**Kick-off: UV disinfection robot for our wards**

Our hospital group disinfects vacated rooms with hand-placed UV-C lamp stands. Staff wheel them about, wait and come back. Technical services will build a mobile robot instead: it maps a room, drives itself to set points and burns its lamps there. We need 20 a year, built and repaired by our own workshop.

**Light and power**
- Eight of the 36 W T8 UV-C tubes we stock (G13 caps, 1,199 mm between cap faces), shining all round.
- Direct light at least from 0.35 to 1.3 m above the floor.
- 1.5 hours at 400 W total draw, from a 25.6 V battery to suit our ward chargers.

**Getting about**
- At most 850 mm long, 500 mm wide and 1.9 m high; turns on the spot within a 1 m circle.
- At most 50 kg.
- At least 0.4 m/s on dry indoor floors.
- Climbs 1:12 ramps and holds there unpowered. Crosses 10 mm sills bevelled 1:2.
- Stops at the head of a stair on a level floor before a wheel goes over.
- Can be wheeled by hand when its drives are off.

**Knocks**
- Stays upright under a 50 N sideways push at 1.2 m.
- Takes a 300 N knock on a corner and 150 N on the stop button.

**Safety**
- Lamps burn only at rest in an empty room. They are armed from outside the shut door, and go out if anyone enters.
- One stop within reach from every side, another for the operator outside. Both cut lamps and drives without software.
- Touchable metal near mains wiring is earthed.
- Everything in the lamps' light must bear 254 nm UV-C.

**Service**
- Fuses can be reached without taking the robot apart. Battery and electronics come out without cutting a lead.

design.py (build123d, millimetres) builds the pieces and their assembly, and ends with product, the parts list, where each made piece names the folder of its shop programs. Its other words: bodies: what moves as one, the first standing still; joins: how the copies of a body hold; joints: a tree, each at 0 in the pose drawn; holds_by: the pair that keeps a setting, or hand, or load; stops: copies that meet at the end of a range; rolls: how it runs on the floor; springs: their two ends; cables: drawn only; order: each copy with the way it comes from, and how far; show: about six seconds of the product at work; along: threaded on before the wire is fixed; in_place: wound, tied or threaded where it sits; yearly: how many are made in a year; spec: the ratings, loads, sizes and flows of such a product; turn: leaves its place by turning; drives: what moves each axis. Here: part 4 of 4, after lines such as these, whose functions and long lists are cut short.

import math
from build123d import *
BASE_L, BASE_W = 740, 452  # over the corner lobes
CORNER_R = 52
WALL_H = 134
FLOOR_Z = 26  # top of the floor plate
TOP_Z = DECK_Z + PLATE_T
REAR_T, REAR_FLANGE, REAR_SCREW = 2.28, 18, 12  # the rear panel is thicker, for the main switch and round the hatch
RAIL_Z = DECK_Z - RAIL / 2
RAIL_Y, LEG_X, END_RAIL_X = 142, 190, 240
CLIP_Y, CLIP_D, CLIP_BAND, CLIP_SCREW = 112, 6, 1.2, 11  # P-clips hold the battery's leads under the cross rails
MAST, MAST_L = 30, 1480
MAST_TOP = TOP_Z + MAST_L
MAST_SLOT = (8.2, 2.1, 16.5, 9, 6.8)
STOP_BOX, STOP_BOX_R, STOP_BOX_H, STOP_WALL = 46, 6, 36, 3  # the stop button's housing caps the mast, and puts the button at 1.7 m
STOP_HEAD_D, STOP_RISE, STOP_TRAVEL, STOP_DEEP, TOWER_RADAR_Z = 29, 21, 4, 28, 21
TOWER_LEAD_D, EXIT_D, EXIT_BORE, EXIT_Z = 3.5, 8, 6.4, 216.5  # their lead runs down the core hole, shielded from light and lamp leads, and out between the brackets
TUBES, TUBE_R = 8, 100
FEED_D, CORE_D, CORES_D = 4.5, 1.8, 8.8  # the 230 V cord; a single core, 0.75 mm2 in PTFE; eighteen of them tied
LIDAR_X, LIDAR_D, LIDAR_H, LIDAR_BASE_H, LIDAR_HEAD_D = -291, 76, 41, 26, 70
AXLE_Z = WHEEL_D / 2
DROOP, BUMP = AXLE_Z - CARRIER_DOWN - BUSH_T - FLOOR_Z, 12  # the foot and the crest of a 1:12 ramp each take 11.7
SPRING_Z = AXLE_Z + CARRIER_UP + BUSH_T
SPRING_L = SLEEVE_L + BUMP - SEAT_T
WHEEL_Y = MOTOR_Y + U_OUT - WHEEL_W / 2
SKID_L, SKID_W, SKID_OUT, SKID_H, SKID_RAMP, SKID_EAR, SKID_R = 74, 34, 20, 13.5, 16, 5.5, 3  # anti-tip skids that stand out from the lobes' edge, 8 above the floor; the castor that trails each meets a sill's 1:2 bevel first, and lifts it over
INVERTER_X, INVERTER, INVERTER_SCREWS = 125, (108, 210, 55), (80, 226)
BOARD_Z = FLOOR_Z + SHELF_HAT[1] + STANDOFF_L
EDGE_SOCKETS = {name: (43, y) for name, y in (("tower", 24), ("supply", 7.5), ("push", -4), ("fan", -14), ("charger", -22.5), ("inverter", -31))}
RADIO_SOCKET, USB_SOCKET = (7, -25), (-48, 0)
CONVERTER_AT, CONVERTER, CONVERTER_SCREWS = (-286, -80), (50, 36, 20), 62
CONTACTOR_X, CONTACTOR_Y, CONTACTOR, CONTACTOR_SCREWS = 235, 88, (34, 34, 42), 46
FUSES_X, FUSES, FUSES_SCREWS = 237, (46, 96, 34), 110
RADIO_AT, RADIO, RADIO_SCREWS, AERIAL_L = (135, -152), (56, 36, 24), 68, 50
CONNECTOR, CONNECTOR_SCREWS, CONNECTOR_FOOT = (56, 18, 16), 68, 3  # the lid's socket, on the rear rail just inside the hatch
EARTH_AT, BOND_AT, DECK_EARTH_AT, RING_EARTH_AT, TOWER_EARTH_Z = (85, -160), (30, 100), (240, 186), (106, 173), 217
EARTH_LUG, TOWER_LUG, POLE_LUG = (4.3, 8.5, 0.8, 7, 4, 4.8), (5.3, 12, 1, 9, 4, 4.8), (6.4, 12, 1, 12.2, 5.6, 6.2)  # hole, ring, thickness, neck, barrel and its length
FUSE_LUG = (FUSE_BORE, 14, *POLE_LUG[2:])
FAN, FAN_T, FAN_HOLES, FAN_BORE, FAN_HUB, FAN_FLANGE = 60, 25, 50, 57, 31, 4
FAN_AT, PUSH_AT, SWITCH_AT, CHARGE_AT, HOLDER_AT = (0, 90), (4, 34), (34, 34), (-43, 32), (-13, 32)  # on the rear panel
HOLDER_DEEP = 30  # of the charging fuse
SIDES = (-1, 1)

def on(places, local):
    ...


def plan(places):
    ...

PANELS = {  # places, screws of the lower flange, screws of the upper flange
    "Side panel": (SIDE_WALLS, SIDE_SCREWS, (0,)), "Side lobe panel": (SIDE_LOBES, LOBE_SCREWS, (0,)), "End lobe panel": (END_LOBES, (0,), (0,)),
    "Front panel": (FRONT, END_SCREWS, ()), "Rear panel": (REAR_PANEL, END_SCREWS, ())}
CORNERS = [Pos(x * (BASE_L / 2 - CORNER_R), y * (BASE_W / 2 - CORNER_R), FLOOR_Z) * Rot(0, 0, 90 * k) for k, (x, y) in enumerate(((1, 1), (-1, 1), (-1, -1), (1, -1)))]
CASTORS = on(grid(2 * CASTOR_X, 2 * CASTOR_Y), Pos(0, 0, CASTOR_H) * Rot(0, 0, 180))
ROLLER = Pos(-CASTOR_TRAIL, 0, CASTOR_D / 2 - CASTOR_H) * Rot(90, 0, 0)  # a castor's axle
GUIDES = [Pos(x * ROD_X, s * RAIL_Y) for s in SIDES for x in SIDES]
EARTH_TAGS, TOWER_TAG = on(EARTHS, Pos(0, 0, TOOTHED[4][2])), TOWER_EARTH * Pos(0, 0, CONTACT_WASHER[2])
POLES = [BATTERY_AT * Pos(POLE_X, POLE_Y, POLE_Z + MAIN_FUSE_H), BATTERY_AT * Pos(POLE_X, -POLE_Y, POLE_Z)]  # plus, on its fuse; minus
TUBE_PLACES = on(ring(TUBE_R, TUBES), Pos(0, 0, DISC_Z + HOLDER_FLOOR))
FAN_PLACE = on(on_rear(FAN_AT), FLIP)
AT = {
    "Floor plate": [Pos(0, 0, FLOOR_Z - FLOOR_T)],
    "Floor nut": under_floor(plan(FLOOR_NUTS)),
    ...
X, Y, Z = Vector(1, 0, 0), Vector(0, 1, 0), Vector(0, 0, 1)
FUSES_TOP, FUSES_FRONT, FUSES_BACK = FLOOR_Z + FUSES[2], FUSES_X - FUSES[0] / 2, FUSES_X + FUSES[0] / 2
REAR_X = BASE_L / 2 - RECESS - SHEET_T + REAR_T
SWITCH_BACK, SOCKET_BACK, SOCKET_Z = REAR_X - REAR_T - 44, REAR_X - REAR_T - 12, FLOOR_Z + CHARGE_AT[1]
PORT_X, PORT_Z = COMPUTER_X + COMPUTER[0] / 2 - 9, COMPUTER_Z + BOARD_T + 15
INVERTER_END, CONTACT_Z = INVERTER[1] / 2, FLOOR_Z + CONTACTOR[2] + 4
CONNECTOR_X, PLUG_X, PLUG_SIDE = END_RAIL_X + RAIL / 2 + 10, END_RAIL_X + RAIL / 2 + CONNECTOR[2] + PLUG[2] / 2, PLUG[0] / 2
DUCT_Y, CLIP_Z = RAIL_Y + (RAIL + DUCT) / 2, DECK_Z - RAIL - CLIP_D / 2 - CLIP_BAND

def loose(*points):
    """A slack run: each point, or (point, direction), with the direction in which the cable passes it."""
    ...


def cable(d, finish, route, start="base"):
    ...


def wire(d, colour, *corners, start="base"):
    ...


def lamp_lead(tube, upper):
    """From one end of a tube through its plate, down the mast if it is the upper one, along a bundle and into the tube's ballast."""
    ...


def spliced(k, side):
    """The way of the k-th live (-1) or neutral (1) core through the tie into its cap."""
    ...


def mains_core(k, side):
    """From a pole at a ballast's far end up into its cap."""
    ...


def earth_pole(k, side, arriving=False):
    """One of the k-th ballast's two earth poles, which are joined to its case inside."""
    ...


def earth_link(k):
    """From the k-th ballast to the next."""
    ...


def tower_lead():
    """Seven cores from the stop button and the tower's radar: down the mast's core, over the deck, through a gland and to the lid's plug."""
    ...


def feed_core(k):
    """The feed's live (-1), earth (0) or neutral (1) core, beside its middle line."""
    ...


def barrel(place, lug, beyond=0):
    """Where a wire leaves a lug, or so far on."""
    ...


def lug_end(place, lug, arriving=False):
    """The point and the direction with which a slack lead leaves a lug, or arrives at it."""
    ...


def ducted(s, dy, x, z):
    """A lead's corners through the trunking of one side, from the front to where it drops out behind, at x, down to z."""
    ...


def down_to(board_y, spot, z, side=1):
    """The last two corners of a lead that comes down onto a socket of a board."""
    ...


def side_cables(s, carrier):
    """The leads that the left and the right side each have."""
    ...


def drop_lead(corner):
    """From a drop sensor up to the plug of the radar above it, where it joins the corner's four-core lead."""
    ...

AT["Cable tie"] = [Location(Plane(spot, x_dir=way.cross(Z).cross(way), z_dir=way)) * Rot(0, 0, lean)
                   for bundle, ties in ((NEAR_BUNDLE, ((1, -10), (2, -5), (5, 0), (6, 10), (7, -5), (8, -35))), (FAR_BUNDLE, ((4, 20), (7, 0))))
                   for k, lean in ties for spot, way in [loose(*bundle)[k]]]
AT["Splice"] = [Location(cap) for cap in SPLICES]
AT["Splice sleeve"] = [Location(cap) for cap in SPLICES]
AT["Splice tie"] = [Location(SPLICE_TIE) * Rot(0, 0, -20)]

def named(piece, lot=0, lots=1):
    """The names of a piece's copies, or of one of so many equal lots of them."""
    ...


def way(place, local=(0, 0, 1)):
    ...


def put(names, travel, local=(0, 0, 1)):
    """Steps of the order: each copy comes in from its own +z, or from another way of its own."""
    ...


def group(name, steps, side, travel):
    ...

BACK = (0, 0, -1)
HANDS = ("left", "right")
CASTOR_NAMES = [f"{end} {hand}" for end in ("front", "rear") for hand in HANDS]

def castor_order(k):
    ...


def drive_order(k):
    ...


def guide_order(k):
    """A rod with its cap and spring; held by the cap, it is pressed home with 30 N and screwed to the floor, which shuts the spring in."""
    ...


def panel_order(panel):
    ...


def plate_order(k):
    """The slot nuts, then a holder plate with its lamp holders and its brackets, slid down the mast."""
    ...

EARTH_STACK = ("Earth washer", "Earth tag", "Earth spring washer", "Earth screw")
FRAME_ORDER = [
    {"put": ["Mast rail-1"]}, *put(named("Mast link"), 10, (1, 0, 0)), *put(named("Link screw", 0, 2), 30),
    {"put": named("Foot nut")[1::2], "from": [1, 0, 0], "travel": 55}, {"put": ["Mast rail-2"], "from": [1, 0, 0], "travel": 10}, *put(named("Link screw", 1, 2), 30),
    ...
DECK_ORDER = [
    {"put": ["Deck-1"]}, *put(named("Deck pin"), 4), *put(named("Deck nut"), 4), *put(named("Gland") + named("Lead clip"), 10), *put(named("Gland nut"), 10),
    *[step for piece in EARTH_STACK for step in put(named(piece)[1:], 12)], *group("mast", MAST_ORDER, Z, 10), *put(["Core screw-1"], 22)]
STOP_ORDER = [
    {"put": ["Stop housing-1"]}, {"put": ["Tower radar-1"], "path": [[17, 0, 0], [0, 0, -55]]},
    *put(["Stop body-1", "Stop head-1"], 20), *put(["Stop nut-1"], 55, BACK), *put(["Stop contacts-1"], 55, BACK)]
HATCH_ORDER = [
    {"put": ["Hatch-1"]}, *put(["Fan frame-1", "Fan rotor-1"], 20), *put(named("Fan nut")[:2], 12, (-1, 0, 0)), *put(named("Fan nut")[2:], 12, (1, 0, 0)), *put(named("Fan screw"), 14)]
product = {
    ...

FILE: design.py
    "joints": [
        *[{"name": f"{hand} suspension", "type": "slide", "on": "base", "moves": f"{hand} carrier", "at": [0, s * RAIL_Y, AXLE_Z], "axis": [0, 0, 1], "range": [-DROOP, BUMP]} for s, hand in zip(SIDES, HANDS)],
        *[{"name": f"{hand} wheel", "type": "hinge", "on": f"{hand} carrier", "moves": f"{hand} wheel", "at": [0, s * WHEEL_Y, AXLE_Z], "axis": [0, -1, 0]} for s, hand in zip(SIDES, HANDS)],
        *[{"name": f"{name} swivel", "type": "hinge", "on": "base", "moves": f"{name} fork", "at": list(place.position), "axis": [0, 0, 1]} for name, place in zip(CASTOR_NAMES, CASTORS)],
        *[{"name": f"{name} roller", "type": "hinge", "on": f"{name} fork", "moves": f"{name} roller", "at": list(place.position), "axis": [0, -1, 0]} for name, place in zip(CASTOR_NAMES, on(CASTORS, ROLLER))],
        {"name": "lidar", "type": "hinge", "on": "base", "moves": "lidar head", "at": [LIDAR_X, 0, TOP_Z], "axis": [0, 0, 1]},
        {"name": "fan", "type": "hinge", "on": "base", "moves": "fan rotor", "at": list(FAN_PLACE[0].position), "axis": [1, 0, 0]},
        {"name": "stop", "type": "slide", "on": "base", "moves": "stop button", "at": list(AT["Stop head"][0].position), "axis": [0, 0, -1], "range": [0, STOP_TRAVEL], "holds_by": ["Stop head-1", "Stop body-1"]}],
    "stops": [stop for k, hand in enumerate(HANDS) for stop in (
        {"joint": f"{hand} suspension", "at": -DROOP, "between": [named("Bush", k, 2)[0], "Floor plate-1"]},
        {"joint": f"{hand} suspension", "at": BUMP, "between": [named("Bush", k, 2)[1], named("Stop sleeve", k, 2)[0]]})],
    "springs": [{"copy": name, "from": [f"{HANDS[k // 2]} carrier", [*spot, SPRING_Z]], "to": ["base", [*spot, SPRING_Z + SPRING_L]]} for k, (name, spot) in enumerate(zip(named("Spring"), plan(GUIDES)))],

    "drives": [
        *[{"joint": f"{hand} wheel", "by": named("Gearbox", k, 2) + named("Motor shaft", k, 2), "rated": 3, "peak": 6, "speed": 498, "brake": True} for k, hand in enumerate(HANDS)],
        {"joint": "lidar", "by": ["Lidar base-1", "Lidar head-1"], "rated": 0.005, "peak": 0.01, "speed": 3600}],
    "rolls": {"along": [-1, 0, 0], "wheels": [[f"{hand} wheel", tyre] for hand, tyre in zip(HANDS, named("Tyre"))] + [[f"{name} roller", wheel] for name, wheel in zip(CASTOR_NAMES, named("Castor wheel"))]},
    # Rails, all from the 25.6 V battery through its 40 A fuse, the main switch and the fuse block:
    #   lamps    25.6 V 14 A, fuse 25 A, 4 mm2: inverter; then 230 V 1.4 A, 3 x 0.75 mm2, through the lamp contactor, the lid connector and a gland to the crimp caps;
    #            from each of these a core to each ballast, and two twin leads from each ballast to its tube, all in PTFE, which bears the UV-C
    #   earth    from the inverter to the floor plate; the feed's third core is crimped in one lug of the deck with a ring that loops through all eight ballasts and ends in a second lug;
    #            from the deck to the tower. Each lug lies between a serrated and a spring washer, and serrated washers under the screws of ballasts, legs, panels, hatch, fuse cover and lidar shade bite through the paint
    #   drives   25.6 V 3.8 A, 7 A peak, fuse 10 A, 1.25 mm2: drive contactor, two driver boards, four cores from each to its motor (1.9 A, limited to 3.5 A) and brake (0.22 A)
    #   control  25.6 V 1 A, fuse 3 A: control board, which feeds fan, radio stop, contactor coils, brakes, motor relays and the inverter's remote input,
    #            and makes 5 V 1 A for encoders, five radars, four drop sensors and its own chips; each corner's radar and drop sensor share a four-core lead
    #   computer 25.6 V 0.6 A, fuse 3 A: converter, 5 V 5 A to the computer, which feeds and reads the lidar, and talks to the control board by USB
    #   charge   29.2 V 4 A, fuse 5 A in the rear panel: to the battery's side of the main switch; the charger's plug grounds a third contact, which locks out drives and lamps
    # The stop button on the mast and the radio stop each have a contact in each contactor's coil, and cut drives and lamps without software; motor relays and inverter drop too, so that a welded contactor leaves nothing running.
    # A drop sensor that loses the floor drops the drive contactor, without software: the robot stands in 44 mm from 0.42 m/s, to which the motor drivers cap it, and is wheeled back in PUSH.
    # The lamps burn only at rest, only while all five radars report an empty room, and only while a latch is set, which the operator arms by radio from outside the shut door.
    # The door, a stop, or a radar while the lamps are called clears the latch, and they stay out until it is armed again. Every move trips the radars, which proves them.
    # The brakes, 4.3 N m at each wheel against 1.1 on a 1:12 ramp, hold unless the drive contactor is in. The toggle's PUSH lifts them and takes the feed from both contactors;
    # a diode keeps it out of the stop chain, and the motor relays stay open, so that the pushed motors feed nothing back.
    # On the control board each kind of lead has a socket of its own series or pin count, and the two contactors differ from each other.
    "cables": [
        *[lamp_lead(tube, upper) for tube in range(TUBES) for upper in (0, 1)], *[mains_core(k, side) for k in range(TUBES) for side in SIDES],
        wire(FEED_D, "white", (160, INVERTER_END, 58), (160, 122, 58), (200, 120, 88), (CONTACTOR_X, CONTACTOR_Y - 9, 92), (CONTACTOR_X, CONTACTOR_Y - 9, CONTACT_Z)),
        wire(FEED_D, "white", (CONTACTOR_X, CONTACTOR_Y + 9, CONTACT_Z), (CONTACTOR_X, CONTACTOR_Y + 9, 92), (CONNECTOR_X, CONTACTOR_Y + 9, 116), (CONNECTOR_X, CONTACTOR_Y + 9, RAIL_Z), (CONNECTOR_X, CONNECTOR[0] / 2, RAIL_Z)),
        *[cable(CORE_D, "white plastic", loose(*feed_core(side), *spliced(TUBES, side))) for side in SIDES],
        wire(2.8, "green", (EARTH_AT[0], -INVERTER_END, 48), (EARTH_AT[0], -118, 48), barrel(EARTH_TAGS[0], EARTH_LUG, 12), barrel(EARTH_TAGS[0], EARTH_LUG)),
        cable(CORE_D, "green plastic", loose(*feed_core(0)[:-4], (278, 188, 196), (266, 187, 176), lug_end(EARTH_TAGS[2], EARTH_LUG, True))),
        cable(CORE_D, "green plastic", loose(lug_end(EARTH_TAGS[2], EARTH_LUG), (274, 175, 165), (315, 171, 167), earth_pole(TUBES - 1, 1, True))), *[earth_link(k) for k in range(TUBES - 1)],
        cable(CORE_D, "green plastic", loose(earth_pole(0, -1), (84, 165, 169), lug_end(EARTH_TAGS[3], EARTH_LUG, True))),
        cable(2.8, "green plastic", loose(lug_end(TOWER_TAG, TOWER_LUG), (40, 28, 208), (40, 58, 180), lug_end(EARTH_TAGS[1], EARTH_LUG, True))),
        # Battery, main switch, charger
        wire(6, "red", barrel(POLES[0], FUSE_LUG), barrel(POLES[0], FUSE_LUG, 20), (20, CLIP_Y, CLIP_Z), (272, CLIP_Y, CLIP_Z), (272, SWITCH_AT[0] + 8, 70), (SWITCH_BACK, SWITCH_AT[0] + 8, 70)),
        wire(6, "red", (320, SWITCH_AT[0] + 18, 50), (320, 84, 50), (281, 84, 48), (281, 36, 46), (FUSES_BACK, 36, 46)),  # a slack loop
        wire(6, "black", barrel(POLES[1], POLE_LUG), barrel(POLES[1], POLE_LUG, 20), (20, -CLIP_Y, CLIP_Z), (284, -CLIP_Y, CLIP_Z), (284, -25, 45), (FUSES_BACK, -25, 45)),
        wire(2.5, "red", (SOCKET_BACK, CHARGE_AT[0] + 3, SOCKET_Z - 2), (318, CHARGE_AT[0] + 3, SOCKET_Z - 2), (318, HOLDER_AT[0] - 5, SOCKET_Z)),
        wire(2.5, "red", (REAR_X - HOLDER_DEEP, HOLDER_AT[0], SOCKET_Z), (285, HOLDER_AT[0], SOCKET_Z), (285, SWITCH_AT[0] + 8, 64), (SWITCH_BACK, SWITCH_AT[0] + 8, 64)),
        wire(2.5, "black", (SOCKET_BACK, CHARGE_AT[0] - 3, SOCKET_Z - 2), (316, CHARGE_AT[0] - 3, SOCKET_Z - 2), (298, CHARGE_AT[0], 42), (FUSES_BACK, CHARGE_AT[0], 42)),
        wire(2, "grey", (SOCKET_BACK, CHARGE_AT[0], SOCKET_Z + 4), (310, CHARGE_AT[0], SOCKET_Z + 4), (310, -68, 100), (268, -62, 114), (226, -26, 114), *down_to(0, EDGE_SOCKETS["charger"], 114)),
        # From the fuse block
        wire(5, "red", (FUSES_FRONT, -20, 52), (194, -20, 52), (194, -124, 52), (140, -124, 52), (140, -INVERTER_END, 52)),
        wire(5, "black", (FUSES_FRONT, -32, 42), (194, -32, 42), (194, -124, 42), (110, -124, 42), (110, -INVERTER_END, 42)),
        wire(3, "red", (FUSES_X - 8, -35, FUSES_TOP), (FUSES_X - 8, -35, 90), (CONTACTOR_X, 9 - CONTACTOR_Y, 90), (CONTACTOR_X, 9 - CONTACTOR_Y, CONTACT_Z)),
        wire(4, "black", (FUSES_X - 8, 7, FUSES_TOP), (FUSES_X - 8, 7, 120), *down_to(0, EDGE_SOCKETS["supply"], 120)),
        wire(4, "black", (FUSES_X - 8, -7, FUSES_TOP), (FUSES_X - 8, -7, 108), (205, -118, 110), (140, -120, 110), *ducted(-1, -2.5, 108, 118)[::-1], (-270, CONVERTER_AT[1], 90), (-270, CONVERTER_AT[1], FLOOR_Z + CONVERTER[2])),
        # To the control board
        tower_lead(), wire(1.5, "grey", (-16, 0, MAST_TOP + TOWER_RADAR_Z - 10), (-16, 0, MAST_TOP + 6), (-MAST_SLOT[4] / 2, 0, MAST_TOP + 6)),
        wire(TOWER_LEAD_D, "yellow", (CONNECTOR_X, 18, RAIL_Z - CONNECTOR[1] / 2), (CONNECTOR_X, 18, 129), *down_to(0, EDGE_SOCKETS["tower"], 119)),
        wire(3, "grey", (REAR_X - REAR_T - 10, PUSH_AT[0], FLOOR_Z + PUSH_AT[1]), (302, PUSH_AT[0], FLOOR_Z + PUSH_AT[1]), (302, -56, 98), (264, -46, 114), (212, EDGE_SOCKETS["push"][1], 114), *down_to(0, EDGE_SOCKETS["push"], 114)),
        *[wire(1.5, colour, (REAR_X - 18, -FAN / 2, 116 + dy), (REAR_X - 18, -46, 116 + dy), (312 + dy, -104, 112 + dy), (306 + dy, -104, 80 + 2 * dy), (298 + dy, -92, 80 + 2 * dy), (298 + dy, -80, 122 + dy), (262, -50, 120 + dy),
               (214, EDGE_SOCKETS["fan"][1] + dy, 119), *down_to(dy, EDGE_SOCKETS["fan"], 119)) for colour, dy in (("red", -1.25), ("black", 1.25))],
        *[drop_lead(corner) for corner in CORNERS],
        wire(2.5, "grey", (168, -INVERTER_END, 70), (168, -116, 70), (204, -116, 70), (204, EDGE_SOCKETS["inverter"][1], 70), (204, EDGE_SOCKETS["inverter"][1], 116), *down_to(0, EDGE_SOCKETS["inverter"], 116)),
        wire(3.5, "yellow", (118, RADIO_AT[1] + 10, FLOOR_Z + RADIO[2]), (118, RADIO_AT[1] + 10, 85), (118, -108, 122), (118, -60, 136), *down_to(0, RADIO_SOCKET, 136)),
        # To the computer
        wire(4, "black", (-298, CONVERTER_AT[1], FLOOR_Z + CONVERTER[2]), (-298, CONVERTER_AT[1], 76), (PORT_X, -27, 76), (PORT_X, -27, PORT_Z)),
        wire(3.5, "black", (LIDAR_X, LIDAR_D / 2, 147), (LIDAR_X, 62, 147), (LIDAR_X, 62, 80), (PORT_X, 9, 80), (PORT_X, 9, PORT_Z)),
        wire(3.5, "blue", (PORT_X, 27, PORT_Z), (PORT_X, 27, 95), *ducted(1, -2.5, 108, 122), (58, 104, 114), (58, 0, 112), (INVERTER_X + USB_SOCKET[0], 0, BOARD_Z + 4)),
        *side_cables(-1, "left carrier"), *side_cables(1, "right carrier")],
    "order": [
        {"put": ["Floor plate-1"]}, *put(named("Floor nut"), 5), *put(named("Computer standoff"), 12, BACK),
        *[step for k in range(4) for step in castor_order(k)], *put(named("Bracket foot screw"), 10),
        *drive_order(0), *drive_order(1), *[step for k in range(4) for step in guide_order(k)],
        *put(["Battery tray-1"], 10), *put(named("Battery tray screw"), 12), *put(named("Strap post"), 20), *put(named("Strap post screw"), 18),
        *put(named("Drop sensor"), 12), *put(named("Sensor nut"), 6), *[step for piece in EARTH_STACK for step in put(named(piece)[:1], 12)],
        *put(["Inverter-1", "Fuse block-1", "Converter-1", "Radio stop-1", "Computer-1"] + named("Contactor"), 60), *put(named("Unit screw") + named("Computer screw"), 60),
        *group("boards", [{"put": ["Board tray-1"]}, *put(named("Board standoff"), 12, BACK), *put(["Control board-1"] + named("Driver board"), 10), *put(named("Board screw"), 10)], Z, 70), *put(named("Tray screw"), 70),
        *put(named("Leg"), 110, (1, 0, 0)), *put(named("Leg washer"), 10), *put(named("Leg screw"), 18), *group("frame", FRAME_ORDER, Z, 30), *put(named("Frame screw"), 32),
        # The battery goes in and out through the frame
        *put(["Battery-1"], 135), *put(["Main fuse-1"], 60), *put(["Fuse lug-1"], 20, (0, 1, 0)), *put(["Fuse bush-1"], 55), *put(["Fuse washer-1"], 45), *put(["Plus screw-1"], 65), *put(["Pole boot-1"], 55),
        {"put": ["Pole lug-1"], "path": [[-6, 0, 0], [0, 0, 65]]}, *put(["Minus screw-1"], 65),
        *group("strap", [{"put": ["Battery strap-1"]}, *put(named("Strap pad"), 5, BACK)], Z, 30), *put(named("Strap screw"), 35),
        *[step for k in range(4) for step in group(f"corner {k + 1}", [{"put": named("Corner post", k, 4)}, *put(named("Radar", k, 4), 10)], Z, 140)],
        {"put": named("Step post"), "from": [0, 0, 1], "travel": 140}, *put(named("Post screw"), 27),
        *[step for name in PANELS for panel in named(name) for step in panel_order(panel)], *put(named("Panel washer"), 10), *put(named("Panel screw"), 12),
        *put(named("Skid"), 10), *put(named("Skid washer"), 10), *put(named("Skid screw"), 18),
        *group("deck", DECK_ORDER, Z, 30), *put(named("Deck screw"), 10), *put(["Fuse cover-1", "Lidar shade-1"], 30), *put(named("Cover washer"), 10), *put(named("Cover screw"), 14), *put(named("Foot screw"), 18), *plate_order(0), *plate_order(1), {"put": named("Mast tie"), "in_place": "tied"},
        {"put": named("Stop housing nut"), "from": [0, 0, 1], "travel": 16}, *group("stop", STOP_ORDER, Z, 22), *put(named("Stop housing screw"), 18),
        # The hatch's four screws open the way to the blade fuses, 95 in, and to the lid's plug, 50 in; the fan stays on its slack leads.
        # For battery and boards that plug is pulled, which opens the stop chain, the tubes are twisted out, and deck and foot screws are undone;
        # the lid, 7.7 kg, then lifts off by its mast with nothing trailing, and stands on two battens. Its leads are clipped to it, and it is plugged in again through the hatch.
        {"put": ["Lid plug-1"], "path": [[12, 0, 0], [0, 0, -34], [80, 0, 0]]}, *group("hatch", HATCH_ORDER, X, 30), *put(named("Hatch washer"), 10), *put(named("Hatch screw"), 10),
        *[{"put": named("Ballast", k, TUBES) + named("Ballast terminal", k, TUBES), "from": [0, 0, 1], "travel": 30} for k in range(TUBES)], *put(named("Ballast washer"), 35), *put(named("Ballast screw"), 35),
        {"put": named("Cable tie") + ["Splice tie-1"], "in_place": "tied"}, *put(named("Splice"), 30), *put(named("Splice sleeve"), 30),
        *[{"put": named("Tube", k, TUBES) + named("Tube cap", k, TUBES), "from": way(place, (1, 0, 0)), "travel": 40, "turn": {"at": list(place.position), "axis": [0, 0, 1], "angle": 90}} for k, place in enumerate(TUBE_PLACES)]],
    "show": [  # on the way back it is wheeled by hand, in PUSH
        {"move": {"roll": 500, "lidar": 1440, "fan": 2880}, "seconds": 1.6},
        {"light": True, "move": {"lidar": 2520, "fan": 5040}, "seconds": 1.2},
        {"light": False, "move": {"left suspension": BUMP, "right suspension": BUMP, "lidar": 2880}, "seconds": 0.4},
        {"move": {"left suspension": 0, "right suspension": 0, "lidar": 3240, **{f"{name} swivel": 180 for name in CASTOR_NAMES}}, "seconds": 0.5},
        {"move": {"roll": 0, "lidar": 4680, "fan": 8640}, "seconds": 1.6},
        {"light": True, "move": {"lidar": 5760, "fan": 10800}, "seconds": 1.2}],
    "spec": {"size": [None, BASE_W + 2 * SKID_OUT, MAST_TOP + STOP_BOX_H + STOP_RISE], "grams": 38000, "volts": 25.6, "watts": 400, "run_hours": 1.5, "loads": [
        *[{"joint": f"{hand} wheel", "newton_metres": 6} for hand in HANDS],
        {"on": "Mast-1", "newtons": 50, "way": [0, 1, 0], "at": [0, -MAST / 2, 1200]},  # a hand that pushes it aside; it heels on its springs from 32 N, and the skids hold it up to 68 N
        {"on": "Corner post-3", "newtons": 300, "way": [0.707, 0.707, 0], "at": list((CORNERS[2] * Rot(0, 0, 45) * Pos(CORNER_R, 0, WALL_H / 2)).position)},  # a knock
        {"on": "Stop body-1", "newtons": 150, "way": [0, 0, -1]}]},
}
